Subject: Drop clutch for our hi-hat stands

Hello,

Drummers who play two bass drum pedals need the hi-hat shut, or nearly shut, without a foot on it. We want a drop clutch. It holds the top cymbal on the stand's pull rod, lets it fall at a tap of the stick, and picks it up again with one press of the hi-hat pedal. We expect to sell 10,000 a year.

It must fit pull rods of 6 to 7 mm and cymbals of up to 1.4 kg with a 12.7 mm hole. The fall should be settable from nothing to 20 mm, to within half a millimetre. Once the clutch is lifted off the rod, changing the cymbal must need no tools and no unscrewing, only a thumb push of 30 N at most.

A tap of 20 N should release it, yet players will hit it with 150 N. People also lean on the cymbal, so it must hold 300 N downwards. While it is picked up, there should be no more than 0.2 mm of lost motion along the rod, in hard playing too. The cymbal must be free to rock and must not touch metal. We want 20,000 drops from it, in sweat and damp vans.

To clear the neighbouring drums and suit short rods, keep it within 160 mm high, 110 mm wide and 70 mm deep at any setting, and under 300 g.

We can pay 12 euros each, ex works. Our hardware factory has machining, presswork, welding, casting, moulding and plating. Local suppliers cover forgings, sintered parts, fasteners, springs, rubber, extrusions, textiles and laser cutting.

Regards,
Product manager, drum hardware

---

**What the clutch has to carry**

There are three load cases. Leaning puts 300 N down the rod, through a chain of pieces from felt to clamp. A hard stick blow puts 150 N on the release. In normal use the latch carries 14 N of cymbal plus whatever springs I add, and must let go at 20 N.

**Two halves and a hook**

An upper body is clamped to the rod. A lower body carries the cymbal, slides on the rod and hangs from the upper one. A ball lock with a sleeve would also hold 300 N, but the stick would have to slide the sleeve squarely along the rod, so it would need a lever anyway. A lever with its own hook does the job in one stamping.

The hook sits 32 mm below the pivot and overlaps the catch by 3.6 mm, so it is clear after 3.6/32 rad, about 6.5 of the lever's 15 degrees. The catch's edge lies 2 mm past the pivot. As the hook starts to leave, the load on that edge turns it back in.

**Setting the fall**

A stop collar on the rod between the cymbals would be in the way at every cymbal change. A threaded stop around the rod would let the lower body turn, and the hook would miss the catch. I put an M5 bolt beside the rod instead. It screws through a lug on the lower body and slides in a guide on the upper one. Its head landing on the guide ends the fall, and the bolt keeps the halves in line. Half a turn is 0.4 mm. The range is 0 to 22.5 mm, and a lock nut under the lug holds the setting.

A spring on the bolt starts the cymbal down. With 0.7 mm wire, 7.1 mm mean diameter and 12 coils its rate is about 0.49 N/mm. Squeezed from 46 to 22.2 mm, it gives 12 N.

**Gripping a 6 or a 7 mm rod**

A split barrel would have to close from 7.3 to 6 mm, which takes 4 mm off its circumference. Cast zinc would not spring back from that. Instead, the rod passes through a flat-sided eye on an M6 bolt, and a wing nut draws the eye sideways. A 7 mm rod takes 0.3 mm of draw and a 6 mm rod 1.3 mm, out of 2 mm available.

For 2,000 N the nut needs about 0.2 x 6 mm x 2,000 N = 2.4 N·m, or 52 N at each tip of its 46 mm span. The rod is gripped on two sides, so at a friction of 0.1 it holds 2 x 0.1 x 2,000 = 400 N.

**No rattle when latched**

A 3 mm chloroprene ring is squeezed 0.1 mm between the bodies and keeps the catch on the hook. It also gives enough for the hook to snap under the catch at pick-up. The stem's end stands 2.2 mm in a socket of the upper body, which keeps the latched halves in line off the rod.

Alone, the ring would give more than 0.2 mm above roughly 100 N of pedal force. So the stem's end lands on the socket's floor after 0.125 mm. The hook needs less to snap under: swinging in, it rises 2²/(2 x 32) = 0.06 mm at the catch's edge. The castings vary too much for a fixed stop, so the stem is set on each clutch. It is turned up to the floor in its 1 mm pitch thread, then back an eighth of a turn. Its shoulder stays about 0.5 mm clear of the lower body to leave room for this, and thread lock holds the setting.

**Holding and changing the cymbal**

A hollow steel stem passes through the cymbal. Its 11 mm end wears a thin TPU sleeve, 12.4 mm across when stretched on, inside the 12.7 mm hole. The cymbal lies between a felt and a soft seat with two ridges that it rocks on. An adjusting nut sets the pressure, and a knurled nut locks it.

A nut below the felt would have to be unscrewed, and a bayonet could shake round. I use a stopper with a sliding keyhole plate. The 9.2 mm slot sits in a 9 mm groove of the stem, and 7 mm of travel brings an 11.8 mm hole over it. Two sprung fingers throw the slide toward either end. The plate bears on about 18 mm² of the stem's shoulder, so 300 N gives 17 MPa.

**The struck lever**

The wing nut reaches 39 mm to one side of the rod. The width limit leaves room for a paddle reaching 59 mm to the other, and a long paddle keeps the tap light. Hit 55 mm out, the blade lands on a cast block 14.7 mm from the pivot: 150 x 55/14.7 = 560 N there, and 410 N on the pivot.

Under 300 N the hook's 5.2 x 2.5 mm shank sees about 170 MPa, from 300 N x 5.6 mm of bending plus the direct pull. The throat's 1.3 mm radius raises that to some 310 MPa. Quenched and tempered C45 yields at about 490 MPa, so I harden it for strength as well as wear. A TPU paddle covers the blade.

**Processes that fit 10,000 a year and 12 euros**

- **Bodies, wing nut and cymbal lock nut:** zinc die castings, chromed. Milling the bodies from bar would mean cuts from several sides on every piece. Casting asks for 1 degree of draft and cored-out thick places. Aluminium would save mass that the limit doesn't require.
- **Catch:** cast on the lower body. A steel pin would wear better but adds a part and an operation, so the price decides.
- **Lever and lock plate:** stamped, with more than the sheet's thickness left beside every pierced hole. The lock plate's two M2 holes come within about 2 mm of the ends of its 2.5 mm sheet, so they are drilled and tapped.
- **Stem and threaded insert:** turned from bar.
- **Gap bolt, clamp bolt and pivot screw:** cold-headed, with rolled threads. The gap bolt's large head calls for thicker wire, with the shank extruded down.
- **Plastic and elastomer parts:** moulded, except buffer and sleeve. The adjusting nut is moulded round its brass insert, the bolt lock nut round a standard M5 nut.
- **Felt and buffer:** die-cut. The sleeve is cut from extruded tube.
- **Springs:** stainless 301, for sweat and damp.
- **Bought:** M6 washer, M5 nut and two M2 screws.

**Order of assembly**

1. Fit slider, lock plate, cap and screws in the stopper housing.
2. Put clamp bolt, washer and wing nut on the upper body.
3. Screw the stem into the lower body with thread lock. Add buffer, lock nut, and adjusting nut with seat.
4. Put the drop spring in the guide, pass the gap bolt through, bring up the lower group and turn the bolt into the lug.
5. Fit lever spring, lever with paddle, and pivot screw; hook the spring under the blade. Latch the hook, set the stem by its flats before the thread lock cures, and push on the sleeve.
6. Add the bolt lock nut, then felt and stopper.

**Check against the brief**

- **Rod and cymbal hole:** met. The 7.3 mm bores clear a 7 mm rod by 0.3 mm; the sleeve is 12.4 mm across.
- **Fall:** met, 0 to 22.5 mm for the 20 mm asked, 0.4 mm per half turn for the 0.5 mm.
- **Release at 20 N:** to be tested. Cymbal, spring and buffer load the hook with about 55 N. Friction, the 2 mm offset and the lever spring then add up to some 500 N·mm, or about 10 N at the paddle's tip.
- **Drop and pick-up:** to be tested. A blow that bounces off within about a millisecond may be too short for the cymbal to fall clear; the lever spring must then be softer. Pick-up should need about 60 N at the rod.
- **150 N blows:** to be tested. The pivot boss sees 35 MPa, but the stop is bare metal on metal. If the zinc dents, it needs a facing.
- **300 N downwards:** to be tested. The catch's 7 mm² flat sees 43 MPa; the clamp's grip depends on the rod's surface.
- **Lost motion of 0.2 mm:** to be tested. There is no free play at rest while the ring is squeezed. Rubber sheet and castings can vary by more than that 0.1 mm, so each clutch needs a ring picked by thickness. At roughly 80 N of pedal force the stem's end lands in its socket. The gap of 0.125 mm, plus 0.03 mm for a setting 10 degrees out, makes 0.155 mm. That leaves 0.045 mm for wear of the zinc floor and the zinc catch together, as both widen the gap. It may click in hard playing, and lost motion, pick-up and the thread lock's hold on the setting are to be measured on samples.
- **Cymbal change:** no tools and no unscrewing, met. The thumb force, estimated at 17 N, is to be tested.
- **Rocking, no metal contact:** the sleeve, felt and seat cover the hole. At zero fall the gap bolt's tip is only 4 mm above the felt's free top, less the cymbal's thickness, so contact in a hard rock is to be tested, and the tip capped in plastic if it touches. How freely the cymbal rocks on the ridges is also to be tested.
- **20,000 drops:** to be tested. The zinc catch under a steel hook is the weak spot; if it wears beyond the 0.045 mm above, the steel pin must replace it.
- **Sweat and damp:** to be tested, on plated and stainless parts.
- **Size:** met. It is 144 mm high at the longest fall, 98 mm wide, and 56 mm deep with the wings turned level, against 160, 110 and 70 mm.
- **Mass:** estimated at 267 g, to be weighed.
- **12 euros:** not costed. Castings, stampings, the cast-on catch and standard small parts serve it.

design.py (build123d, millimetres) builds the pieces and their assembly, and ends with product, the parts list, where each made piece names the folder of its shop programs. Its other words: bodies: what moves as one, the first standing still; joins: how the copies of a body hold; joints: a tree, each at 0 in the pose drawn; after: joints that move first; holds_by: the pair that keeps a setting, or hand, or load; stops: copies that meet at the end of a range; followers: pushed along until they touch; springs: their two ends; order: each copy with the way it comes from, and how far; show: about six seconds of the product at work; stands: false if it is held, hung or bolted down; mounted: what a wall, door or bench holds; comes_out: pulls right out; hosted: borne by the machine named in part_of; pushed: stays until it is moved on; bends: pressed aside as the other moves; part_of: the larger machine; limbs: a latch, tab or flap that bends as part of its piece; carries: the load of its use; yearly: how many are made in a year; spec: the ratings, loads, sizes and flows of such a product; aside: pushed off its place meanwhile. Part 1 of 2:

FILE: design.py
"""Hi-hat drop clutch, latched, with the stopper locked. The stand's pull rod runs along z."""

from math import cos, radians, sqrt, tan

from build123d import *


ROD_BORE = 7.3  # for the 6 to 7 mm pull rod of a hi-hat stand
DRAFT, EDGE = 1, 0.5
SLOPE = tan(radians(DRAFT))

# Quick-release stopper; its switch slides along its own x
STOPPER_TURN = 19
STOPPER_D, STOPPER_H = 26.6, 18
FOOT_D, FOOT_H, FOOT_HOLE = 22.4, 3.5, 7.5
FOOT_POCKET_R, FOOT_POCKET_W, FOOT_POCKET_L = (5.6, 9.4), 8, 4
WALL_X = 5.7  # the side walls end here and stop the switch
TUNNEL_W, TUNNEL_Z, ROOF_Z = 22.4, 5.5, 14.7
PEAK_W = 20  # the tunnel's walls rise to a peak beside the fingers, which throws the switch to either end
PLAY = 0.2
THROW = 7
BUTTON_R, BUTTON_Z, CAP_Z, SLIDER_TOP = 13.7, 2.6, FOOT_H + PLAY, ROOF_Z - PLAY
SLIDER_W, DECK_T, SLIT, RAIL_T = PEAK_W - 2 * PLAY, 3.5, 1, 1.2
FINGER_T, FINGER_TIP, BUMP_R, BUMP_H = 1.8, 1.1, 1.2, 1.4  # two tapered fingers, bent 0.1 at the ends and 1.2 on the peaks
PLATE_T, PLATE_W, PLATE_END, PLATE_NOSE, KEYHOLE_D = 2.5, 17, 12.6, (9.4, 3), 11.8  # lock plate
SCREW_X, SCREW_D, SCREW_L, SCREW_SHORT = 9.6, 2, 6, 0.4  # the tip stays below the plate's top
SCREW_HEAD_D, SCREW_HEAD_H = 4, 1.6  # ISO 7045 M2
CORE_X, CORE_Y, CORE_D = 9, 5.6, 3.6
PLATE_Z, RAIL_Z, SCREW_Z = SLIDER_TOP - PLATE_T, TUNNEL_Z + PLAY, SLIDER_TOP - SCREW_SHORT - SCREW_L
SCREWS_X = (-THROW - SCREW_X, SCREW_X)
PLATE_HALF = [(PLATE_NOSE[0], -PLATE_W / 2, 2), (PLATE_END, -PLATE_NOSE[1], 6), (PLATE_END, PLATE_NOSE[1], 6), (PLATE_NOSE[0], PLATE_W / 2, 2)]
PLATE_OUTLINE = PLATE_HALF + [(-THROW - x, -y, r) for x, y, r in PLATE_HALF]

# Cymbal holder; sleeve and stem pass the cymbal's 12.7 mm hole
FELT_D, FELT_HOLE, FELT_T = 24, 12.6, 12
SEAT_D, SEAT_T = 23.2, 2.7
SEAT_HOLE, RIDGE_H, RIDGE_W = 14.6, 1.6, 9
PEG_D, PEG_Z, PEG_TAIL, PEG_TURN = 3.8, 2.6, 0.8, 45
NUT_Z, SKIRT_D, SKIRT_H = 33, 24, 5
SKIRT_BORE, HUB_H = 20.4, 6.5
GRIP_D, GRIP_H, GRIP_RIBS, NECK_D, NECK_H = 26, 5, 60, 19, 4
INSERT_D, INSERT_H = 16, SKIRT_H + GRIP_H + NECK_H - HUB_H  # its outside has a diamond knurl that keys it in the nut
LOCK_D, LOCK_H, LOCK_RIBS, LOCK_KNURL = 22, 6, 40, 0.45  # a jam nut with six turns of the fine thread
LOCK_Z = NUT_Z + HUB_H + INSERT_H
STEM_THREAD, STEM_PITCH, STEM_THREAD_Z = 14, 1, 35
STEM_D, TIP_CHAMFER, GROOVE_D, GROOVE_W = 11, 0.8, 9, PLATE_T + 1
TOP_THREAD, TOP_THREAD_Z, RELIEF_D, RELIEF_W = 12, 75, 10.6, 2.5  # turned in the lower body to set the stem's height
FLATS_AF, FLATS_Z, FLATS_L = 10, 20.5, 7  # for a 10 mm spanner, under the sleeve
SLEEVE_D, SLEEVE_WALL, SLEEVE_L = 12, 0.7, 16  # stretched on the stem it is 12.4 across
TIP_Z = TUNNEL_Z + 0.5  # pushed on up to the tip, the stopper has its plate in the middle of the groove
STEM_HOLE = STEM_D + 2 * PLAY

# Bodies
LOWER_Z, LUG_Z, LOWER_TOP, LOWER_R = 58.5, 67, 77.8, 10
SHOULDER_Z = LOWER_Z - 0.5  # the stem's shoulder stays clear, so that the stem can be set up or down
BUFFER_D, BUFFER_T = 18, 3
BUFFER_SQUEEZE, BUFFER_GIVE = 0.1, 0.125  # the buffer keeps the catch on the hook, and gives for the hook to snap under
UPPER_Z, ARM_Z, UPPER_TOP, UPPER_R = LOWER_TOP + BUFFER_T - BUFFER_SQUEEZE, 88, 105.5, 10.4
SPIGOT_D, SPIGOT_L = 10, 2.2  # the stem's end keeps the latched bodies in line, also off the rod
SOCKET_L = SPIGOT_L + BUFFER_GIVE  # its floor stops the stem's end, and so ends the buffer's give
STEM_TOP, BUFFER_GROOVE_Z = UPPER_Z + SPIGOT_L, LOWER_TOP + (BUFFER_T - GROOVE_W) / 2
LEFT, RIGHT, FLAT_Y, BACK = -9, 11.6, -9, 10.5
WALL, CORED_X, CORED_DEPTH = 2.4, 5.5, 8
CROWN, ARM_W, BLEND_R = 1, 9.2, 4
GUIDE_X, GUIDE_Y, GUIDE_D, GUIDE_TOP, GUIDE_BORE = 7, -23, 11, 112, 5.3

# Rod clamp
CLAMP_Z = 91.5
CLAMP_D, CLAMP_PITCH, CLAMP_HOLE, CLAMP_L = 6, 1, 6.6, 20
EYE_L, EYE_W, EYE_T, EYE_R, EYE_DRAW = 12, 11, 8, 1.5, 2
EYE_MOUTH = 8.3  # countersunk to lead the rod in
POCKET_MOUTH = (-8.8, 6.2)
POCKET_FLOOR = EYE_L / 2 + EYE_DRAW
PAD_D, PAD_X = 13, 12.3
WASHER_D, WASHER_HOLE, WASHER_T = 12, 6.4, 1.6  # ISO 7089 M6
WING_X = PAD_X + WASHER_T
WING_SPAN, WING_L, WING_HUB_R, WING_T, WING_TIP = 46, 25, 5.8, (5.4, 3.6), (10, 20.5)
WING_NECK_D, WING_NECK_L, WING_THREAD_L, WING_HOLE_L = 10, 8, 18.5, 21  # tapped over four pitches past the bolt's tip

# Lever
LEVER_Y, LEVER_T, BLADE_W, BLADE_L, DROOP, SWING = 12, 2.5, 12.5, 59, 30, 15
PIVOT_X, PIVOT_Z, PIVOT_HOLE, LEVER_CHAMFER = -1, 99, 7, 0.3
PIVOT_THREAD, PIVOT_PITCH, PIVOT_THREAD_L, PIVOT_D, PIVOT_L = 4, 0.7, 7.5, PIVOT_HOLE - 0.12, LEVER_T + 0.3
PIVOT_HEAD_D, PIVOT_HEAD_H, PIVOT_KEY, PIVOT_KEY_L = 10, 2.8, 3, 2.2
LATCH_X = 2  # the catch's edge lies this far past the pivot, so that the load draws the hook in
TOE, TOE_R, THROAT_R, SHANK_W, HOOK_H = 3.6, 0.5, 1.3, 5.2, 8.5
CATCH_W, CATCH_R, CATCH_Y = 5.2, 0.3, LEVER_Y + LEVER_T + 1.2
SHANK_X = LATCH_X + THROAT_R
HOOK_R = PIVOT_Z - LUG_Z
BOSS_D, BOSS_Y, BOSS_ROOT_R, RECESS_D, RECESS_Y = 9, LEVER_Y - 0.1, 0.8, 12.6, 7.3
BOSS_MOUTH_D, BOSS_MOUTH_L = 4.3, 1.1  # clears the plain neck of the pivot screw
STOP_X, STOP_Z, STOP_TOP, PLINTH_H = -7, 81.8, 88.3, 2.6
WIRE, LEG_ANGLE = 1.2, 24
COIL_R, COIL_PITCH, COIL_TURNS, TAIL_L, CLAW_R, CLAW_L = 5.5, 1.3, 2, 8, 1.8, 2
PADDLE_T, PADDLE_END, PADDLE_ROOT, PADDLE_LOW, PADDLE_HIGH, NOSE = 7, 59.6, 17, -9.4, 10.9, 14.2
CUSHION, CUSHION_DEPTH, CUSHION_RIBS = (7.1, 9.3), 2, (22.5, 37.5, 52)
WAIST_X, PADDLE_GRIP, BEAD_H, BEAD_L = 38, 0.2, 0.8, 3

# Gap adjuster
BOLT_D, BOLT_PITCH, BOLT_L, BOLT_THREAD_L = 5, 0.8, 78, 46
HEAD_D, HEAD_H, HEAD_RIBS, HEAD_KNURL = 15, 9.5, 48, 0.3
FALL, GAP_BACK = 10.5, 12  # the cymbal falls until the bolt's head lands on the guide; backing the bolt off adds to it
SPRING_D, SPRING_WIRE = 7.8, 0.7
SPRING_COILS, SPRING_FREE, SPRING_BORE, SPRING_TOP = 12, 46, 8.7, 100  # it runs on in a counterbore of the guide
THUMB_D, THUMB_H, THUMB_EDGE, THUMB_RIBS, THUMB_POCKET_R, THUMB_SPOKE = 20.4, 6.5, 1, 48, (5, 8.4), 1.2
HEX_AF, HEX_H, HEX_CHAMFER, HEX_PROUD = 8, 4.7, 0.5, 0.1  # ISO 4032 M5 nut, moulded in; its bare top jams on the lug

LOW = (Align.CENTER, Align.CENTER, Align.MIN)
HIGH = (Align.CENTER, Align.CENTER, Align.MAX)


def on_arm(along, across):
    """A place on the lever's arm, from the pivot."""
    return tuple(Vector(-along, across).rotate(Axis.Z, DROOP))[:2]


HALF = BLADE_W / 2
BLADE_EDGE = [  # along, across, corner radius; the notch takes a bead of the paddle
    (WAIST_X - BEAD_L - 2, HALF, 2), (WAIST_X + 0.2, HALF - BEAD_H - 0.5, 0.8), (WAIST_X + 1, HALF, 0.6), (BLADE_L, HALF, 1.5)]
LEVER_OUTLINE = [  # x, y, corner radius
    (SHANK_X + SHANK_W, (SHANK_X + SHANK_W) * tan(radians(DROOP)) + HALF / cos(radians(DROOP)), 7.5),
    *[(*on_arm(along, across), r) for along, across, r in BLADE_EDGE],
    *[(*on_arm(along, -across), r) for along, across, r in BLADE_EDGE[::-1]],
    (SHANK_X, SHANK_X * tan(radians(DROOP)) - HALF / cos(radians(DROOP)), 3),
    (SHANK_X, -HOOK_R, THROAT_R),
    (LATCH_X - TOE, -HOOK_R, TOE_R),
    (LATCH_X - TOE, -HOOK_R - 2, 1.2),
    (SHANK_X, -HOOK_R - HOOK_H, 2),
    (SHANK_X + SHANK_W, -HOOK_R - HOOK_H, 3),
]


def rounded(corners):
    """A face from corners (x, y, radius)."""
    with BuildSketch(mode=Mode.PRIVATE) as face:
        Polygon(*[c[:2] for c in corners], align=None)
        for x, y, r in corners:
            if r:
                fillet(face.vertices().sort_by_distance((x, y))[0], r)
    return face.sketch


def turned(*profile):
    """A solid of revolution about z from points (radius, z)."""
    with BuildPart(mode=Mode.PRIVATE) as solid:
        with BuildSketch(Plane.XZ):
            Polygon(*profile, align=None)
        revolve(axis=Axis.Z)
    return solid.part


def drafted(height, base, angle=DRAFT):
    """Extrudes the open sketch from its plane, with sides that lean in by the angle."""
    prisms = extrude(amount=height, mode=Mode.PRIVATE).solids()
    return [p.draft(p.faces().filter_by(base, reverse=True), base, angle if height > 0 else -angle) for p in prisms]


def core_out(base, depth):
    """Sinks the open sketch as a cored pocket with a rounded floor."""
    for pocket in drafted(depth, base, 2 * DRAFT):
        floor = pocket.faces().sort_by(Axis(base.origin, base.z_dir * depth))[-1]
        add(pocket.fillet(0.4, floor.edges()), mode=Mode.SUBTRACT)


def flutes(d, count, depth, z, height, taper=0):
    """The vee grooves of a straight knurl."""
    half = depth + 0.1
    with BuildPart(mode=Mode.PRIVATE) as grooves:
        with BuildSketch(Plane.XY.offset(z)):
            with PolarLocations(d / 2, count, 180 / count):
                Polygon((-depth, 0), (0.1, -half), (0.1, half), align=None)
        extrude(amount=height, taper=taper)
    return grooves.part


def body_blank(plan, top, step, bottom):
    """A drafted body with a rounded crown; below the step its front is flat."""
    with BuildPart(mode=Mode.PRIVATE) as blank:
        with BuildSketch(Plane.XY.offset(top)):
            add(plan)
        add(drafted(bottom - top, Plane.XY.offset(top)))
        fillet(blank.faces().sort_by(Axis.Z)[-1].edges(), CROWN - 0.1)
        with BuildSketch(Plane.YZ):
            Polygon((FLAT_Y, bottom), (FLAT_Y - (step - bottom) * SLOPE, step), (2 * GUIDE_Y, step), (2 * GUIDE_Y, bottom), align=None)
        extrude(amount=2 * RIGHT, both=True, mode=Mode.SUBTRACT)
    return blank.part


def body_plan(radius, left, back):
    """Barrel, square side and the arm to the gap bolt."""
    arm_x, tip = RIGHT - ARM_W, GUIDE_Y - 1
    corners = [(arm_x, tip), (RIGHT, tip), (RIGHT, back)]
    with BuildSketch(mode=Mode.PRIVATE) as plan:
        Circle(radius)
        Polygon((0, back), (0, 0), (arm_x, 0), *corners, align=None)
        if left:
            corners += [(left, back), (left, -sqrt(radius**2 - left**2))]
            Polygon(*corners[-2:], (0, 0), (0, back), align=None)
            split(bisect_by=Plane.YZ.offset(left))
        fillet(plan.vertices().sort_by_distance((arm_x, -radius))[0], BLEND_R)
        fillet([plan.vertices().sort_by_distance(corner)[0] for corner in corners], 2)
    return plan.sketch


def eye_pocket():
    """The flared pocket that keeps the clamp bolt from turning."""
    (front, rear), high = POCKET_MOUTH, EYE_T + 0.3
    with BuildPart(mode=Mode.PRIVATE) as pocket:
        with BuildSketch(Plane.YZ.offset(POCKET_FLOOR)):
            with Locations((0, CLAMP_Z)):
                RectangleRounded(EYE_W + 2 * PLAY, high, 0.5)
        with BuildSketch(Plane.YZ.offset(LEFT - 0.5)):
            with Locations(((front + rear) / 2, CLAMP_Z)):
                RectangleRounded(rear - front, high + 2 * (POCKET_FLOOR - LEFT) * SLOPE, 0.5)
        loft()
    return pocket.part


def make_upper_body(drilled=True):
    parting = UPPER_TOP - CROWN
    back = Plane((PIVOT_X, RECESS_Y, PIVOT_Z), x_dir=(1, 0, 0), z_dir=(0, 1, 0))
    r = GUIDE_D / 2
    with BuildPart() as body:
        add(body_blank(body_plan(UPPER_R, LEFT, BACK), UPPER_TOP, ARM_Z, UPPER_Z))
        # Bolt guide, blended into the top of the arm
        with Locations((GUIDE_X, GUIDE_Y)):
            add(turned((0, ARM_Z), (r - (parting - ARM_Z) * SLOPE, ARM_Z), (r, parting), (r - (GUIDE_TOP - parting) * SLOPE, GUIDE_TOP), (0, GUIDE_TOP)))
        with BuildSketch(Plane((GUIDE_X, GUIDE_Y, UPPER_TOP), x_dir=(1, 0, 0), z_dir=(0, -1, 0))):
            Rectangle(r + BLEND_R - 1, BLEND_R - 0.5, align=(Align.MIN, Align.MIN))
            with Locations((r + BLEND_R - 0.2, BLEND_R)):
                Circle(BLEND_R, mode=Mode.SUBTRACT)
        blend = revolve(axis=Axis((GUIDE_X, GUIDE_Y, 0), (0, 0, 1)), mode=Mode.PRIVATE)
        with BuildSketch(Plane.XY.offset(UPPER_TOP)):
            with Locations((GUIDE_X, GUIDE_Y)):
                Rectangle(ARM_W - 2 * CROWN, r + BLEND_R, align=(Align.CENTER, Align.MIN))
        add(blend & drafted(BLEND_R, Plane.XY.offset(UPPER_TOP))[0])
        with BuildSketch(Plane.XY.offset(ARM_Z)):
            with Locations((GUIDE_X, GUIDE_Y)):
                Circle(SPRING_BORE / 2)
        extrude(amount=SPRING_TOP - ARM_Z, taper=DRAFT, mode=Mode.SUBTRACT)
        # Pad under the washer
        with BuildSketch(Plane.YZ.offset(RIGHT - 1)):
            with Locations((0, CLAMP_Z)):
                Circle(PAD_D / 2)
        extrude(amount=PAD_X - RIGHT + 1, taper=5)
        add(eye_pocket(), mode=Mode.SUBTRACT)
        with BuildSketch(Plane.YZ.offset(POCKET_FLOOR)):
            with Locations((0, CLAMP_Z)):
                Circle(CLAMP_HOLE / 2)
        extrude(amount=PAD_X - POCKET_FLOOR, taper=-2 * DRAFT, mode=Mode.SUBTRACT)
        # The side behind the wing nut is cored out
        with BuildSketch(Plane.YZ.offset(RIGHT)):
            top, low, high = UPPER_TOP - WALL, ARM_Z + WALL, CLAMP_Z + PAD_D / 2 + 0.8
            front, inner, rear = GUIDE_Y + r + 0.5, -PAD_D / 2 - 1, RECESS_Y - WALL
            add(rounded([(front, top, 1.5), (front, low, 1.5), (inner, low, 1.5), (inner, high, 2), (rear, high, 1.5), (rear, top, 1.5)]))
        core_out(Plane.YZ.offset(RIGHT), CORED_X - RIGHT)
        # Socket for the stem's spigot, with lead-ins for spigot and rod
        with Locations((0, 0, UPPER_Z)):
            socket, bore = SPIGOT_D / 2 + PLAY, ROD_BORE / 2
            add(turned((0, 0), (socket + EDGE, 0), (socket + 0.1, EDGE - 0.1), (socket, SOCKET_L), (bore + EDGE, SOCKET_L),
                       (bore - EDGE, SOCKET_L + 2 * EDGE), (0, SOCKET_L + 2 * EDGE)), mode=Mode.SUBTRACT)
        # Recess for the lever spring, and the pivot's boss
        with BuildSketch(back):
            Circle(RECESS_D / 2)
            Rectangle(RECESS_D, RECESS_D, align=(Align.CENTER, Align.MAX))
            with Locations((COIL_R + WIRE / 2, 0)):
                Rectangle(WIRE + 0.6, TAIL_L + 1, align=(Align.MAX, Align.MIN))
        extrude(amount=BOSS_Y - RECESS_Y, taper=-DRAFT, mode=Mode.SUBTRACT)
        with BuildSketch(back):
            Circle(BOSS_D / 2)
        extrude(amount=BOSS_Y - RECESS_Y, taper=DRAFT)
        fillet(body.edges(Select.LAST).filter_by(GeomType.CIRCLE).sort_by(Axis.Y)[0], BOSS_ROOT_R)
        with BuildSketch(back.offset(BOSS_Y - RECESS_Y)):
            Circle(BOSS_MOUTH_D / 2)
        extrude(amount=-BOSS_MOUTH_L, taper=2 * DRAFT, mode=Mode.SUBTRACT)
        # One block stops the hook's shank at rest and the struck blade; its plinth runs on as a rail for the shank
        rest, slope = PIVOT_X + SHANK_X, tan(radians(DROOP + SWING))
        low = PIVOT_Z - HALF / cos(radians(DROOP + SWING)) + (STOP_X - PIVOT_X) * slope
        face = [(STOP_X + (STOP_TOP - low) / slope, STOP_TOP), (STOP_X, low), (STOP_X, STOP_Z)]
        rail = Plane.XZ.offset(-BOSS_Y)
        with BuildSketch(rail):
            Polygon(*face, (RIGHT - 2, STOP_Z), (RIGHT - 2, STOP_TOP), align=None)
        add(drafted(PLINTH_H, rail, -20))
        with BuildSketch(rail):
            Polygon(*face, (rest, STOP_Z), (rest, STOP_TOP), align=None)
        add(drafted(-PIVOT_L, rail, DRAFT / 2))
        if drilled:
            Cylinder(ROD_BORE / 2, GUIDE_TOP, align=LOW, mode=Mode.SUBTRACT)
            with Locations((GUIDE_X, GUIDE_Y)):
                Cylinder(GUIDE_BORE / 2, GUIDE_TOP, align=LOW, mode=Mode.SUBTRACT)
            with Locations(back.offset(-RECESS_Y)):
                Cylinder(PIVOT_THREAD / 2, BOSS_Y, align=LOW, mode=Mode.SUBTRACT)
    return body.part


def make_lower_body(drilled=True):
    parting, r = LOWER_TOP - CROWN, GUIDE_D / 2
    with BuildPart() as body:
        add(body_blank(body_plan(LOWER_R, None, LOWER_R), LOWER_TOP, LUG_Z, LOWER_Z))
        # Lug for the gap bolt
        with Locations((GUIDE_X, GUIDE_Y)):
            add(turned((0, LUG_Z), (r - (parting - LUG_Z) * SLOPE, LUG_Z), (r, parting), (r - 0.5, LOWER_TOP), (0, LOWER_TOP)))
        # The square side is cored out from below, and with the arm from the top
        for z, front, depth in ((LOWER_Z, FLAT_Y + 1.7, CORED_DEPTH), (LOWER_TOP, GUIDE_Y + r, -CORED_DEPTH)):
            with BuildSketch(Plane.XY.offset(z)) as pocket:
                with Locations((RIGHT - ARM_W + WALL, front)):
                    Rectangle(ARM_W - WALL - 1.8, LOWER_R - WALL - front, align=(Align.MIN, Align.MIN))
                Circle(STEM_THREAD / 2 + 0.7, mode=Mode.SUBTRACT)
                fillet(pocket.vertices(), 0.75)
            core_out(Plane.XY.offset(z), depth)
        # Catch for the hook, with a lead-in on top and a rounded edge below
        for height, angle in ((CROWN, 30), (LUG_Z - parting, DRAFT)):
            with BuildSketch(Plane.XY.offset(parting)):
                with Locations((PIVOT_X + LATCH_X + (parting - LUG_Z) * SLOPE, CATCH_Y)):
                    RectangleRounded(CATCH_W, CATCH_Y - LOWER_R + WALL, 0.8, align=(Align.MAX, Align.MAX))
            catch = drafted(height, Plane.XY.offset(parting), angle)[0]
            add(catch if height > 0 else catch.fillet(CATCH_R, catch.faces().sort_by(Axis.Z)[0].edges()))
        if drilled:
            Cylinder(TOP_THREAD / 2, LOWER_TOP, align=LOW, mode=Mode.SUBTRACT)
            with Locations((GUIDE_X, GUIDE_Y)):
                Cylinder(BOLT_D / 2, LOWER_TOP, align=LOW, mode=Mode.SUBTRACT)
    return body.part


def make_wing_nut(drilled=True):
    tip = WING_SPAN / 2
    with BuildPart() as nut:
        with BuildSketch(Plane.XY.offset(WING_NECK_L)) as section:
            Polygon(*[(x * tip, y * WING_T[abs(x)] / 2) for x, y in ((1, 1), (0, 1), (-1, 1), (-1, -1), (0, -1), (1, -1))], align=None)
            Circle(WING_HUB_R)
            fillet([v for v in section.vertices() if abs(v.X) < tip / 2 and abs(v.Y) > 1], 8)
        extrude(amount=WING_L - WING_NECK_L)
        right = [(WING_HUB_R, WING_NECK_L + 0.1, 10), (tip - 0.1, WING_TIP[0], 2.5), (tip - 0.1, WING_TIP[1], 3.5), (WING_HUB_R - 2, WING_L - 0.1, 10)]
        with BuildSketch(Plane.XZ):
            add(rounded(right + [(-x, z, r) for x, z, r in right[::-1]]))
        add(drafted(WING_HUB_R + 1, Plane.XZ, 3), mode=Mode.INTERSECT)
        fillet([e for e in nut.edges() if e.bounding_box().max.Y < -1 and e.bounding_box().size.Z < 8], 0.9)
        mirror(about=Plane.XZ)
        Cylinder(WING_NECK_D / 2, WING_NECK_L + 2, align=LOW)
        if drilled:
            Cylinder(CLAMP_D / 2, WING_THREAD_L, align=LOW, mode=Mode.SUBTRACT)
            Cylinder((CLAMP_D - CLAMP_PITCH) / 2, WING_HOLE_L, align=LOW, mode=Mode.SUBTRACT)
    return nut.part

def make_clamp_bolt():
    with BuildPart() as bolt:
        with BuildSketch():
            RectangleRounded(EYE_W, EYE_T, EYE_R)
        extrude(amount=EYE_L / 2, both=True)
        Cylinder(CLAMP_D / 2, EYE_L / 2 + CLAMP_L, align=LOW)
        chamfer(bolt.edges().sort_by(Axis.Z)[-1], 0.5)
        with Locations(*[Plane((0, 0, 0), z_dir=(0, side, 0)).offset(EYE_T / 2) for side in (1, -1)]):
            CounterSinkHole(ROD_BORE / 2, EYE_MOUTH / 2, EYE_T / 2, counter_sink_angle=90)
    return bolt.part


def make_washer():
    with BuildPart() as washer:
        Cylinder(WASHER_D / 2, WASHER_T, align=LOW)
        Hole(WASHER_HOLE / 2)
    return washer.part


def make_lever():
    with BuildPart() as lever:
        with BuildSketch():
            add(rounded(LEVER_OUTLINE))
            Circle(PIVOT_HOLE / 2, mode=Mode.SUBTRACT)
        extrude(amount=LEVER_T)
        chamfer(lever.faces().sort_by(Axis.Z)[0].inner_wires()[0].edges(), LEVER_CHAMFER)
    return lever.part

def make_paddle():
    lean, (low, high) = tan(radians(DROOP)), CUSHION
    with BuildPart() as paddle:
        with BuildSketch():
            add(rounded([(PADDLE_ROOT - PADDLE_LOW * lean, PADDLE_LOW, 4), (PADDLE_END, PADDLE_LOW, 2.5), (PADDLE_END, NOSE, 2),
                         (PADDLE_END - 4.5, NOSE, 2), (PADDLE_END - 7.5, PADDLE_HIGH, 4), (PADDLE_ROOT - PADDLE_HIGH * lean, PADDLE_HIGH, 3)]))
        add(drafted(PADDLE_T / 2, Plane.XY, 2))
        fillet(paddle.faces().sort_by(Axis.Z)[-1].edges(), 0.9)
        # Cushion slots under the struck edge
        with BuildSketch(Plane.XY.offset(PADDLE_T / 2)):
            add(rounded([(PADDLE_ROOT, low, 0.4), (PADDLE_END - 6, low, 2), (PADDLE_END - 3, high + 1, 0.8), (PADDLE_END - 4.5, high + 2.5, 0.8),
                         (PADDLE_END - 7, high, 2), (PADDLE_ROOT - 0.5, high, 0.4)]))
        extrude(amount=-CUSHION_DEPTH, mode=Mode.SUBTRACT)
        with Locations([(x, (low + high) / 2, 0) for x in CUSHION_RIBS]):
            Box(1.2, high - low + 0.4, PADDLE_T / 2 - 0.6, align=LOW)
        mirror(about=Plane.XY)
        # The channel narrows to a waist that grips the blade, with two beads that snap into its notches
        for x, grip in ((PADDLE_ROOT - HALF * lean - 1, 0), (WAIST_X, PADDLE_GRIP), (PADDLE_END, 0)):
            with BuildSketch(Plane.YZ.offset(x)):
                Rectangle(BLADE_W - 2 * grip, LEVER_T - 2 * grip)
        loft(ruled=True, mode=Mode.SUBTRACT)
        with BuildSketch():
            Polygon((WAIST_X - BEAD_L, HALF), (WAIST_X, HALF - BEAD_H), (WAIST_X + 0.6, HALF), align=None)
            mirror(about=Plane.XZ)
        extrude(amount=LEVER_T / 2, both=True)
        with BuildSketch(Plane.YZ.offset(PADDLE_END)):
            Rectangle(BLADE_W + 0.6, LEVER_T + 1.4)
        extrude(amount=-2, taper=3, mode=Mode.SUBTRACT)
    return paddle.part


def make_pivot_screw():
    with BuildPart() as screw:
        Cylinder(PIVOT_THREAD / 2, PIVOT_THREAD_L, align=HIGH)
        Cylinder(PIVOT_D / 2, PIVOT_L, align=LOW)
        with Locations((0, 0, PIVOT_L)):
            Cylinder(PIVOT_HEAD_D / 2, PIVOT_HEAD_H, align=LOW)
        chamfer([screw.edges().sort_by(Axis.Z)[i] for i in (0, -1)], 0.4)
        with BuildSketch(Plane.XY.offset(PIVOT_L + PIVOT_HEAD_H)):
            RegularPolygon(PIVOT_KEY / 2, 6, major_radius=False)
        extrude(amount=-PIVOT_KEY_L, mode=Mode.SUBTRACT)
    return screw.part


# The lever spring winds from its tail in the body toward the lever, and its claw reaches under the blade
COIL_ANGLE = 360 * COIL_TURNS + 180 - LEG_ANGLE
COIL_L = COIL_PITCH * COIL_ANGLE / 360
COIL_END = Vector(COIL_R, 0, COIL_L).rotate(Axis.Z, -COIL_ANGLE)
LEG_WAY = Vector(0, -1).rotate(Axis.Z, -COIL_ANGLE)
BLADE_UP = Vector(0, -1).rotate(Axis.Z, -DROOP)
LEG_L = (-HALF - WIRE / 2 - COIL_END.dot(BLADE_UP)) / LEG_WAY.dot(BLADE_UP) - CLAW_R
CLAW_END = COIL_END + LEG_WAY * (LEG_L + CLAW_R) + Vector(0, 0, CLAW_R + CLAW_L)
COIL_Y = LEVER_Y - 0.25 - WIRE / 2 - COIL_L


def make_lever_spring():
    with BuildPart() as spring:
        with BuildLine() as path:
            tail = Line((COIL_R, TAIL_L), (COIL_R, 0))
            Helix(COIL_PITCH, COIL_L, COIL_R, lefthand=True)
            leg = Line(COIL_END, COIL_END + LEG_WAY * LEG_L)
            bend = TangentArc(leg @ 1, CLAW_END - (0, 0, CLAW_L), tangent=LEG_WAY)
            Line(bend @ 1, CLAW_END)
        with BuildSketch(Plane(tail @ 0, z_dir=tail % 0)):
            Circle(WIRE / 2)
        sweep(path=path.wire(), transition=Transition.TRANSFORMED)
    return spring.part


def make_gap_bolt():
    with BuildPart() as bolt:
        Cylinder(HEAD_D / 2, HEAD_H, align=LOW)
        chamfer(bolt.edges().filter_by(GeomType.CIRCLE), EDGE)
        add(flutes(HEAD_D, HEAD_RIBS, HEAD_KNURL, 0, HEAD_H), mode=Mode.SUBTRACT)
        Cylinder(BOLT_D / 2, BOLT_L, align=HIGH)
        chamfer(bolt.edges().sort_by(Axis.Z)[0], EDGE)
    return bolt.part


def make_drop_spring():
    with BuildPart() as spring:
        Cylinder(SPRING_D / 2, SPRING_TOP - LOWER_TOP, align=LOW)
        Hole(SPRING_D / 2 - SPRING_WIRE)
    return spring.part


def make_hex_nut():
    with BuildPart() as nut:
        with BuildSketch():
            RegularPolygon(HEX_AF / 2, 6, major_radius=False)
            Circle(BOLT_D / 2, mode=Mode.SUBTRACT)
        extrude(amount=HEX_H)
        flat, corner = HEX_AF / 2 - 0.05, HEX_AF / sqrt(3) + 0.05
        add(turned((0, 0), (flat, 0), (corner, HEX_CHAMFER), (corner, HEX_H - HEX_CHAMFER), (flat, HEX_H), (0, HEX_H)), mode=Mode.INTERSECT)
    return nut.part


HEX_Z = THUMB_H + HEX_PROUD - HEX_H


def make_bolt_lock_nut():
    r = THUMB_D / 2
    with BuildPart() as nut:
        add(turned((0, 0), (r, 0), (r - THUMB_H * SLOPE, THUMB_H - 0.6), (r - 0.7, THUMB_H), (0, THUMB_H)))
        fillet(nut.edges().filter_by(GeomType.CIRCLE).sort_by(Axis.Z)[0], THUMB_EDGE)
        add(flutes(THUMB_D, THUMB_RIBS, 0.3, 0, THUMB_H, -DRAFT), mode=Mode.SUBTRACT)
        with BuildSketch() as pockets:
            Circle(THUMB_POCKET_R[1])
            Circle(THUMB_POCKET_R[0], mode=Mode.SUBTRACT)
            with PolarLocations(0, 3, angular_range=180):
                Rectangle(THUMB_D, THUMB_SPOKE, mode=Mode.SUBTRACT)
            fillet(pockets.vertices(), 0.5)
        add(drafted(THUMB_H - 2, Plane.XY), mode=Mode.SUBTRACT)
        Hole(BOLT_D / 2 + 0.3)
        with Locations((0, 0, HEX_Z)):
            add(make_hex_nut(), mode=Mode.SUBTRACT)
    return nut.part


STEM_PROFILE = [  # radius, z
    (STEM_D / 2 - TIP_CHAMFER, TIP_Z), (STEM_D / 2, TIP_Z + TIP_CHAMFER), (STEM_D / 2, PLATE_Z), (GROOVE_D / 2, PLATE_Z),
    (GROOVE_D / 2, PLATE_Z + GROOVE_W), (STEM_D / 2, PLATE_Z + GROOVE_W), (STEM_D / 2, STEM_THREAD_Z),
    (STEM_THREAD / 2 - 0.7, STEM_THREAD_Z), (STEM_THREAD / 2, STEM_THREAD_Z + 0.7), (STEM_THREAD / 2, SHOULDER_Z),
    (RELIEF_D / 2, SHOULDER_Z), (RELIEF_D / 2, SHOULDER_Z + RELIEF_W), (TOP_THREAD / 2, SHOULDER_Z + RELIEF_W),
    (TOP_THREAD / 2, TOP_THREAD_Z - 1), (SPIGOT_D / 2, TOP_THREAD_Z),
    (SPIGOT_D / 2, BUFFER_GROOVE_Z), (GROOVE_D / 2, BUFFER_GROOVE_Z), (GROOVE_D / 2, BUFFER_GROOVE_Z + GROOVE_W),
    (SPIGOT_D / 2, BUFFER_GROOVE_Z + GROOVE_W), (SPIGOT_D / 2, STEM_TOP - EDGE), (SPIGOT_D / 2 - EDGE, STEM_TOP),
]


def make_stem():
    with BuildPart() as stem:
        add(turned((0, TIP_Z), *STEM_PROFILE, (0, STEM_TOP)))
        Hole(ROD_BORE / 2, STEM_TOP)
        with Locations([(0, side * (FLATS_AF + 1) / 2, FLATS_Z) for side in (1, -1)]):
            Box(STEM_D, 1, FLATS_L, align=LOW, mode=Mode.SUBTRACT)
    return stem.part


def make_buffer():
    with BuildPart() as buffer:
        Cylinder(BUFFER_D / 2, BUFFER_T, align=LOW)
        Hole(GROOVE_D / 2)
    return buffer.part


def make_cymbal_lock_nut(drilled=True):
    r = LOCK_D / 2
    with BuildPart() as nut:
        add(turned((0, 0), (r, 0), (r - LOCK_H * SLOPE, LOCK_H - EDGE), (r - 0.7, LOCK_H), (0, LOCK_H)))
        add(flutes(LOCK_D, LOCK_RIBS, LOCK_KNURL, 0, LOCK_H, -DRAFT), mode=Mode.SUBTRACT)
        if drilled:
            Hole(STEM_THREAD / 2)
    return nut.part


def make_insert():
    with BuildPart() as insert:
        Cylinder(INSERT_D / 2, INSERT_H, align=LOW)
        Hole(STEM_THREAD / 2)
    return insert.part


def peg_eyes(play=0):
    """Two drop-shaped eyes in the nut's skirt; less the play, the pegs of the seat."""
    r, tail = PEG_D / 2 - play, PEG_TAIL / 2 - play
    with BuildPart(mode=Mode.PRIVATE) as eyes:
        with BuildSketch(Plane.XZ):
            with Locations((0, PEG_Z)):
                Circle(r)
            Polygon((-tail, 0), (tail, 0), (0.8 * r, PEG_Z - 0.55 * r), (-0.8 * r, PEG_Z - 0.55 * r), align=None)
        extrude(amount=2 * GRIP_D, both=True)
    return eyes.part


def make_adjusting_nut():
    r, shoulder, top = GRIP_D / 2, SKIRT_H + GRIP_H, HUB_H + INSERT_H
    with BuildPart() as nut:
        add(turned((SKIRT_BORE / 2, 0), (SKIRT_D / 2 - SKIRT_H * SLOPE, 0), (SKIRT_D / 2, SKIRT_H), (r, SKIRT_H),
                   (r - GRIP_H * SLOPE, shoulder - 0.6), (r - 0.7, shoulder), (NECK_D / 2, shoulder), (NECK_D / 2 - NECK_H * SLOPE, top),
                   (INSERT_D / 2, top), (INSERT_D / 2, HUB_H), (SKIRT_BORE / 2 - HUB_H * SLOPE, HUB_H)))
        add(flutes(GRIP_D, GRIP_RIBS, 0.3, SKIRT_H, GRIP_H, -DRAFT), mode=Mode.SUBTRACT)
        add(peg_eyes(), mode=Mode.SUBTRACT)
    return nut.part


def make_seat():
    r, hub = SEAT_D / 2, SKIRT_BORE / 2 - 0.15
    with BuildPart() as seat:
        add(turned((SEAT_HOLE / 2, -SEAT_T), (r - SEAT_T * SLOPE, -SEAT_T), (r, 0), (hub, 0), (hub - HUB_H * SLOPE, HUB_H),
                   (SEAT_HOLE / 2 + (SEAT_T + HUB_H) * SLOPE, HUB_H)))
        # Two ridges that the cymbal rocks on
        with BuildSketch(Plane.XY.offset(-SEAT_T)):
            Circle(r - 0.2)
            Circle(SEAT_HOLE / 2, mode=Mode.SUBTRACT)
            Rectangle(SEAT_D, RIDGE_W, mode=Mode.INTERSECT)
        extrude(amount=-RIDGE_H, taper=15)
        # Two pegs fill the eyes flush; the soft ring is pinched oval to let them into the skirt
        add(peg_eyes(0.05) & turned((hub - 1, 0), (SKIRT_D / 2 - 0.1, 0), (SKIRT_D / 2, SKIRT_H), (hub - 1, SKIRT_H)))
    return seat.part


def make_sleeve():
    with BuildPart() as sleeve:
        Cylinder(SLEEVE_D / 2, SLEEVE_L, align=LOW)
        Hole(SLEEVE_D / 2 - SLEEVE_WALL)
    return sleeve.part


def make_felt():
    with BuildPart() as felt:
        Cylinder(FELT_D / 2, FELT_T, align=LOW)
        Hole(FELT_HOLE / 2)
    return felt.part


def switch_room():
    """The tunnel through the stopper, and the room for button and cap."""
    out, lean = STOPPER_D, SLOPE * 0.6
    floor, roof = TUNNEL_Z - WALL_X * lean, ROOF_Z + out * lean
    with BuildPart(mode=Mode.PRIVATE) as room:
        with BuildSketch(Plane.XZ):
            Polygon((-out, 0), (-WALL_X, 0), (-WALL_X, floor), (0, TUNNEL_Z), (WALL_X, floor), (WALL_X, FOOT_H),
                    (out, FOOT_H - out * lean), (out, roof), (0, ROOF_Z), (-out, roof), align=None)
        extrude(amount=out, both=True)
        # The side walls: ramps beside the fingers, straight above them to guide the deck
        ramp, guide = [(WALL_X, TUNNEL_W / 2), (THROW / 2, TUNNEL_W / 2 - 0.04)], [(WALL_X, PEAK_W / 2 + WALL_X * lean)]
        for z, wall in ((0, ramp), (SLIDER_TOP - DECK_T - SLIT / 2, guide)):
            side = [(WALL_X, out), *wall]
            with BuildSketch(Plane.XY.offset(z)):
                Polygon(*[(-x, y) for x, y in side], (0, PEAK_W / 2), *side[::-1], align=None)
                mirror(about=Plane.XZ)
            extrude(amount=STOPPER_H, mode=Mode.SUBTRACT)
    return room.part


def make_stopper_housing():
    r = STOPPER_D / 2
    with BuildPart() as housing:
        add(turned((0, 0), (FOOT_D / 2 - 0.5, 0), (FOOT_D / 2 - 0.1, 0.4), (FOOT_D / 2, FOOT_H), (r - 0.4, FOOT_H), (r, FOOT_H + 0.4),
                   (r - (STOPPER_H - FOOT_H) * SLOPE, STOPPER_H - 0.4), (r - 0.7, STOPPER_H), (0, STOPPER_H)))
        add(switch_room(), mode=Mode.SUBTRACT)
        with BuildSketch() as pockets:
            Circle(FOOT_POCKET_R[1])
            Circle(FOOT_POCKET_R[0], mode=Mode.SUBTRACT)
            Rectangle(FOOT_POCKET_W, FOOT_D, mode=Mode.INTERSECT)
            fillet(pockets.vertices(), 0.6)
        extrude(amount=FOOT_POCKET_L, taper=DRAFT, mode=Mode.SUBTRACT)
        with BuildSketch():
            Circle(FOOT_HOLE / 2 + TUNNEL_Z * SLOPE)
        extrude(amount=TUNNEL_Z, taper=DRAFT, mode=Mode.SUBTRACT)
        with BuildSketch(Plane.XY.offset(ROOF_Z)):
            Circle(STEM_HOLE / 2 - 0.05)
        extrude(amount=STOPPER_H - ROOF_Z, taper=-DRAFT, mode=Mode.SUBTRACT)
    return housing.part


def plate_plan(margin=0):
    with BuildSketch(mode=Mode.PRIVATE) as plan:
        add(rounded(PLATE_OUTLINE))
        if margin:
            offset(amount=margin)
    return plan.sketch


def button(bottom):
    """One end of the switch: a segment with a screw seat and two core holes."""
    with BuildPart(mode=Mode.PRIVATE) as end:
        with BuildSketch(Plane.XY.offset(SLIDER_TOP)) as plan:
            Circle(BUTTON_R)
            split(bisect_by=Plane.YZ.offset(WALL_X))
            fillet(plan.vertices().group_by(Axis.X)[0], 1)
        add(drafted(bottom - SLIDER_TOP, Plane.XY.offset(SLIDER_TOP), 0.6))
        fillet(end.faces().sort_by(Axis.Z)[0].edges(), 0.7)
        with Locations((SCREW_X, 0, SCREW_Z)):
            head, shank = SCREW_HEAD_D / 2 + 0.15, SCREW_D / 2 + 0.15
            add(turned((0, -SCREW_Z), (head + SCREW_Z * SLOPE, -SCREW_Z), (head, 0), (shank, 0), (shank + SCREW_L * SLOPE, SCREW_L + 1), (0, SCREW_L + 1)),
                mode=Mode.SUBTRACT)
        with BuildSketch(Plane.XY.offset(PLATE_Z)):
            with Locations([(CORE_X, y) for y in (-CORE_Y, CORE_Y)]):
                Circle(CORE_D / 2)
        extrude(amount=bottom + 2 - PLATE_Z, taper=DRAFT, mode=Mode.SUBTRACT)
    return end.part


FINGER_ROOT, BUMP_X = -THROW - WALL_X, -THROW / 2


def make_slider():
    length, deck_z = THROW + 2 * WALL_X, SLIDER_TOP - DECK_T
    corner = (Align.MIN, Align.MAX, Align.MIN)
    with BuildPart() as slider:
        with Locations((FINGER_ROOT - 0.5, SLIDER_W / 2, deck_z)):
            Box(length + 0.5, (SLIDER_W - STEM_HOLE) / 2, DECK_T, align=corner)
        with BuildSketch(Plane.XY.offset(deck_z)):  # rail
            with Locations((FINGER_ROOT - 0.5, STEM_HOLE / 2)):
                Rectangle(length + 0.5, RAIL_T, align=(Align.MIN, Align.MIN))
        extrude(amount=RAIL_Z - deck_z, taper=DRAFT)
        # Detent finger
        with BuildSketch(Plane.XY.offset(deck_z - SLIT)):
            with Locations((BUMP_X, SLIDER_W / 2 + BUMP_H - BUMP_R)):
                Circle(BUMP_R)
            root, tip, y = FINGER_ROOT - 0.5, BUMP_X + BUMP_R + 0.2, SLIDER_W / 2
            Polygon((root, y - FINGER_T), (tip, y - FINGER_TIP), (tip, y), (root, y), align=None)
        add(drafted(RAIL_Z + PLAY + SLIT - deck_z, Plane.XY.offset(deck_z - SLIT), 0.6))
        mirror(about=Plane.XZ)
        with Locations(Location((-THROW, 0, 0), 180)):
            add(button(BUTTON_Z))
        with BuildSketch(Plane.XY.offset(PLATE_Z)):
            add(plate_plan(0.1))
        extrude(amount=PLATE_T, mode=Mode.SUBTRACT)
    return slider.part


def make_slider_cap():
    with BuildPart() as cap:
        add(button(CAP_Z))
        with BuildSketch(Plane.XY.offset(PLATE_Z)):
            add(plate_plan(0.1))
        extrude(amount=PLATE_T, mode=Mode.SUBTRACT)
    return cap.part


def make_lock_plate():
    with BuildPart() as plate:
        with BuildSketch():
            add(plate_plan())
            with Locations((-THROW, 0)):
                Circle(KEYHOLE_D / 2, mode=Mode.SUBTRACT)
            with Locations((-THROW / 2, 0)):
                SlotCenterToCenter(THROW, GROOVE_D + PLAY, mode=Mode.SUBTRACT)
            with Locations([(x, 0) for x in SCREWS_X]):
                Circle(SCREW_D / 2, mode=Mode.SUBTRACT)
        extrude(amount=PLATE_T)
    return plate.part


def make_screw():
    with BuildPart() as screw:
        Cylinder(SCREW_HEAD_D / 2, SCREW_HEAD_H, align=LOW)
        fillet(screw.edges().sort_by(Axis.Z)[-1], 0.8)
        Cylinder(SCREW_D / 2, SCREW_L, align=HIGH)
        with Locations((0, 0, SCREW_HEAD_H)):
            for turn in (0, 90):
                Box(2.2, 0.5, 1, rotation=(0, 0, turn), align=HIGH, mode=Mode.SUBTRACT)
    return screw.part

if __name__ == "__main__":
    stopper = Rot(0, 0, STOPPER_TURN)
    holder = Location((0, 0, NUT_Z), -PEG_TURN)
    guide = Pos(GUIDE_X, GUIDE_Y)
    clamp = Location(Plane.YZ) * Pos(0, CLAMP_Z)
    pivot = Pos(PIVOT_X, 0, PIVOT_Z)
    screw = make_screw()
    assembly = Compound(children=[
        make_upper_body(),  # Upper body
        clamp * make_clamp_bolt(),  # Clamp bolt
        clamp * Pos(0, 0, PAD_X) * make_washer(),  # Washer
        clamp * Location((0, 0, WING_X), 90) * make_wing_nut(),  # Wing nut
        pivot * Location((0, LEVER_Y + LEVER_T, 0), (90, 0, 0)) * make_lever(),  # Lever
        pivot * Location((0, LEVER_Y + LEVER_T / 2, 0), (-90, 0, 180 - DROOP)) * make_paddle(),  # Paddle
        pivot * Location((0, BOSS_Y, 0), (-90, 0, 0)) * make_pivot_screw(),  # Pivot screw
        pivot * Location((0, COIL_Y, 0), (-90, 0, 0)) * make_lever_spring(),  # Lever spring
        make_lower_body(),  # Lower body
        make_stem(),  # Stem
        Pos(0, 0, LOWER_TOP) * make_buffer(),  # Buffer
        guide * Pos(0, 0, GUIDE_TOP + FALL) * make_gap_bolt(),  # Gap bolt
        guide * Pos(0, 0, LOWER_TOP) * make_drop_spring(),  # Drop spring
        guide * Pos(0, 0, LUG_Z - HEX_PROUD - THUMB_H) * make_bolt_lock_nut(),  # Bolt lock nut
        guide * Pos(0, 0, LUG_Z - HEX_H) * make_hex_nut(),  # Hex nut
        Pos(0, 0, LOCK_Z) * make_cymbal_lock_nut(),  # Cymbal lock nut
        holder * make_adjusting_nut(),  # Adjusting nut
        holder * Pos(0, 0, HUB_H) * make_insert(),  # Insert
        holder * make_seat(),  # Seat
        Pos(0, 0, STEM_THREAD_Z - SLEEVE_L) * make_sleeve(),  # Sleeve
        Pos(0, 0, STOPPER_H) * make_felt(),  # Felt
        stopper * make_stopper_housing(),  # Stopper housing
        stopper * make_slider(),  # Slider
        stopper * make_slider_cap(),  # Slider cap
        stopper * Pos(0, 0, PLATE_Z) * make_lock_plate(),  # Lock plate
        *[stopper * Location((x, 0, SCREW_Z), (180, 0, 0)) * screw for x in SCREWS_X],  # Screw
    ])


def made(name, material, finish, **more):
    return {name: {"folder": name.lower().replace(" ", "_"), "material": material, "finish": finish, **more}}


def thread(male, d, pitch, start, end):
    return {"male": male, "d": d, "pitch": pitch, "from": start, "to": end}


def z_thread(male, d, pitch, z0, z1, x=0, y=0):
    return thread(male, d, pitch, [x, y, z0], [x, y, z1])


def in_stopper(x, y, z):
    return list(Vector(x, y, z).rotate(Axis.Z, STOPPER_TURN))


def on_spring(point):
    return [PIVOT_X + point[0], COIL_Y + point[2], PIVOT_Z - point[1]]


UP, DOWN, FRONT, REAR = [0, 0, 1], [0, 0, -1], [0, -1, 0], [0, 1, 0]
BLACK, RED = "#242424 plastic", "#a8323a plastic"
SWITCH = ["Slider-1", "Slider cap-1", "Lock plate-1", "Screw-1", "Screw-2"]
FINGERS = {"rear finger": 1, "front finger": -1}
GUIDE_AT = [GUIDE_X, GUIDE_Y, LUG_Z]
BOLT_TURNS, NUT_TURNS, WING_TURNS = (360 / pitch for pitch in (BOLT_PITCH, STEM_PITCH, CLAMP_PITCH))  # degrees for 1 mm
FELT_SQUEEZE = 1.5  # finger-tight with no cymbal
NUT_RANGE = [-FELT_SQUEEZE * NUT_TURNS, (LOWER_Z - LOCK_Z - LOCK_H) * NUT_TURNS]
product = {
    "name": "Hi-hat drop clutch",
    "yearly": 10000,
    "part_of": "hi-hat stand",

    "stands": False,
    "mounted": ["Upper body-1"],
    "pieces": {
        **made("Upper body", "zinc", "chrome", threads=[thread(False, PIVOT_THREAD, PIVOT_PITCH, [PIVOT_X, BOSS_Y - BOSS_MOUTH_L, PIVOT_Z], [PIVOT_X, ROD_BORE / 2, PIVOT_Z])]),
        **made("Lower body", "zinc", "chrome", threads=[z_thread(False, TOP_THREAD, STEM_PITCH, LOWER_Z, LOWER_TOP),
                                                        z_thread(False, BOLT_D, BOLT_PITCH, LUG_Z, LOWER_TOP, GUIDE_X, GUIDE_Y)]),
        **made("Wing nut", "zinc", "chrome", threads=[z_thread(False, CLAMP_D, CLAMP_PITCH, 0, WING_THREAD_L)]),
        **made("Clamp bolt", "bolt steel 23MnB4", "nickel", threads=[z_thread(True, CLAMP_D, CLAMP_PITCH, EYE_L / 2 + 3, EYE_L / 2 + CLAMP_L)]),
        **made("Lever", "steel C45", "chrome"),
        **made("Paddle", "TPU", BLACK),
        **made("Pivot screw", "bolt steel 23MnB4", "nickel", threads=[z_thread(True, PIVOT_THREAD, PIVOT_PITCH, -PIVOT_THREAD_L, -PIVOT_PITCH)]),
        **made("Lever spring", "stainless spring steel 301", "stainless steel"),
        **made("Stem", "free-cutting steel 11SMnPb30", "chrome", threads=[z_thread(True, STEM_THREAD, STEM_PITCH, STEM_THREAD_Z, SHOULDER_Z),
               z_thread(True, TOP_THREAD, STEM_PITCH, SHOULDER_Z + RELIEF_W, TOP_THREAD_Z)]),
        **made("Buffer", "rubber CR", "black rubber"),
        **made("Gap bolt", "cold-heading steel C10C", "nickel", threads=[z_thread(True, BOLT_D, BOLT_PITCH, -BOLT_L, BOLT_THREAD_L - BOLT_L)]),
        **made("Drop spring", "stainless spring steel 301", "stainless steel"),
        **made("Bolt lock nut", "PA6", BLACK),
        **made("Cymbal lock nut", "zinc", "chrome", threads=[z_thread(False, STEM_THREAD, STEM_PITCH, 0, LOCK_H)]),
        **made("Adjusting nut", "PA6-GF30", BLACK),
        **made("Insert", "brass C360", "brass", threads=[z_thread(False, STEM_THREAD, STEM_PITCH, 0, INSERT_H)]),
        **made("Seat", "TPE", RED),
        **made("Sleeve", "TPU", BLACK),
        **made("Felt", "felt", "#4a4a4a felt"),
        **made("Stopper housing", "PA6-GF30", BLACK),
        **made("Slider", "acetal (POM)", RED),
        **made("Slider cap", "acetal (POM)", BLACK),
        **made("Lock plate", "steel DC01", "zinc steel"),
        "Washer": {"bought": "ISO7089 M6"},
        "Hex nut": {"bought": "ISO4032 M5"},
        "Screw": {"bought": "ISO7045 M2x6"},
    },
    "bodies": {
        "frame": ["Upper body-1"],
        "clamp bolt": ["Clamp bolt-1"],
        "wing nut": ["Wing nut-1"],
        "lever": ["Lever-1", "Paddle-1"],
        "carrier": ["Lower body-1", "Stem-1", "Buffer-1", "Sleeve-1", "Drop spring-1"],
        "gap bolt": ["Gap bolt-1"],
        "bolt lock nut": ["Bolt lock nut-1", "Hex nut-1"],
        "cymbal lock nut": ["Cymbal lock nut-1"],
        "adjusting nut": ["Adjusting nut-1", "Insert-1", "Seat-1"],
        "stopper": ["Stopper housing-1"],
        "felt": ["Felt-1"],
        "switch": SWITCH,
    },
    "joins": [
        ["Stem-1", "Lower body-1", "glue"],  # thread lock, here and on the three screws
        ["Pivot screw-1", "Upper body-1", "glue"],
        ["Screw-1", "Lock plate-1", "glue"],
        ["Screw-2", "Lock plate-1", "glue"],
        ["Paddle-1", "Lever-1", "snap"],
        ["Buffer-1", "Stem-1", "snap"],
        ["Sleeve-1", "Stem-1", "press"],
        ["Bolt lock nut-1", "Hex nut-1", "overmould"],
        ["Adjusting nut-1", "Insert-1", "overmould"],
        ["Seat-1", "Adjusting nut-1", "snap"],
    ],
    "joints": [
        # The eye grips a 7 mm rod after 0.3 and a 6 mm rod after 1.3; without the rod it runs on to the floor of its pocket
        {"name": "clamp", "type": "slide", "on": "frame", "moves": "clamp bolt", "at": [0, 0, CLAMP_Z], "axis": [1, 0, 0], "range": [0, EYE_DRAW]},
        {"name": "wing nut", "type": "screw", "on": "clamp bolt", "moves": "wing nut", "at": [WING_X, 0, CLAMP_Z], "axis": [-1, 0, 0], "pitch": CLAMP_PITCH,
         "range": [-WING_THREAD_L * WING_TURNS, EYE_DRAW * WING_TURNS], "comes_out": True},
        {"name": "lever", "type": "hinge", "on": "frame", "moves": "lever", "at": [PIVOT_X, LEVER_Y, PIVOT_Z], "axis": FRONT, "range": [0, SWING]},
        # The longest fall, with the gap bolt backed off; as the bolt stands, its head ends the fall at FALL
        {"name": "drop", "type": "slide", "on": "frame", "moves": "carrier", "at": [0, 0, LOWER_TOP], "axis": DOWN, "range": [-BUFFER_GIVE, FALL + GAP_BACK],
         "after": {"lever": SWING, "bolt lock": GAP_BACK * BOLT_TURNS, "gap": GAP_BACK * BOLT_TURNS}, "hosted": True, "holds_by": ["Lever-1", "Lower body-1"]},
        # The working range; without its lock nut the bolt screws right out
        {"name": "gap", "type": "screw", "on": "carrier", "moves": "gap bolt", "at": GUIDE_AT, "axis": UP, "pitch": BOLT_PITCH,
         "range": [-FALL * BOLT_TURNS, GAP_BACK * BOLT_TURNS], "after": {"bolt lock": GAP_BACK * BOLT_TURNS}, "holds_by": ["Hex nut-1", "Lower body-1"]},
        {"name": "bolt lock", "type": "screw", "on": "gap bolt", "moves": "bolt lock nut", "at": GUIDE_AT, "axis": DOWN, "pitch": BOLT_PITCH,
         "range": [0, 24 * BOLT_TURNS], "comes_out": True},
        # The working range of both nuts; without stopper and felt they screw off the stem
        {"name": "cymbal lock", "type": "screw", "on": "carrier", "moves": "cymbal lock nut", "at": [0, 0, LOCK_Z], "axis": UP, "pitch": STEM_PITCH,
         "range": NUT_RANGE, "after": {"cymbal grip": NUT_RANGE[0]}},
        {"name": "cymbal grip", "type": "screw", "on": "carrier", "moves": "adjusting nut", "at": [0, 0, LOCK_Z], "axis": UP, "pitch": STEM_PITCH,
         "range": NUT_RANGE, "after": {"cymbal lock": NUT_RANGE[1]}, "holds_by": ["Cymbal lock nut-1", "Insert-1"]},
        # Stopper and felt can also turn on the stem
        {"name": "stopper", "type": "slide", "on": "carrier", "moves": "stopper", "at": [0, 0, ROOF_Z], "axis": DOWN, "range": [0, 30],
         "after": {"switch": THROW}, "comes_out": True, "holds_by": ["Lock plate-1", "Stem-1"]},
        {"name": "felt", "type": "slide", "on": "carrier", "moves": "felt", "at": [0, 0, STOPPER_H], "axis": DOWN, "range": [0, 28],
         "after": {"switch": THROW, "stopper": 30}, "comes_out": True, "holds_by": ["Felt-1", "Stopper housing-1"]},
        {"name": "switch", "type": "slide", "on": "stopper", "moves": "switch", "at": [0, 0, PLATE_Z], "axis": in_stopper(1, 0, 0), "range": [0, THROW],
         "holds_by": ["Slider-1", "Stopper housing-1"]},
    ],
    "limbs": [{"name": name, "of": "Slider-1", "at": in_stopper(FINGER_ROOT + 1, side * (SLIDER_W - FINGER_T) / 2, TUNNEL_Z), "axis": [0, 0, -side], "range": [0, 9],
               "box": [[FINGER_ROOT + 1, side * SLIDER_W / 2 - 2, TUNNEL_Z], [0, side * SLIDER_W / 2 + 2, SLIDER_TOP - DECK_T - SLIT / 2]]}
              for name, side in FINGERS.items()],
    "followers": [{"joint": "clamp", "between": ["Wing nut-1", "Washer-1"], "pushed": True},
                  *[{"joint": name, "between": [name, "Stopper housing-1"], "toward": -1} for name in FINGERS]],
    "bends": [["Felt-1", "Seat-1"]],  # the felt is squeezed
    "stops": [
        {"joint": "lever", "at": 0, "between": ["Lever-1", "Upper body-1"]},
        {"joint": "lever", "at": SWING, "between": ["Lever-1", "Upper body-1"]},
        {"joint": "drop", "at": -BUFFER_GIVE, "between": ["Stem-1", "Upper body-1"]},
        {"joint": "drop", "at": FALL + GAP_BACK, "between": ["Gap bolt-1", "Upper body-1"]},
        {"joint": "clamp", "at": EYE_DRAW, "between": ["Clamp bolt-1", "Upper body-1"]},
        {"joint": "switch", "at": 0, "between": ["Slider cap-1", "Stopper housing-1"]},
        {"joint": "switch", "at": THROW, "between": ["Slider-1", "Stopper housing-1"]},
    ],
    "springs": [
        {"copy": "Lever spring-1", "from": ["frame", on_spring((COIL_R, TAIL_L, 0))], "to": ["lever", on_spring(tuple(CLAW_END))]},
        {"copy": "Drop spring-1", "from": ["carrier", [GUIDE_X, GUIDE_Y, LOWER_TOP]], "to": ["frame", [GUIDE_X, GUIDE_Y, SPRING_TOP]]},
    ],
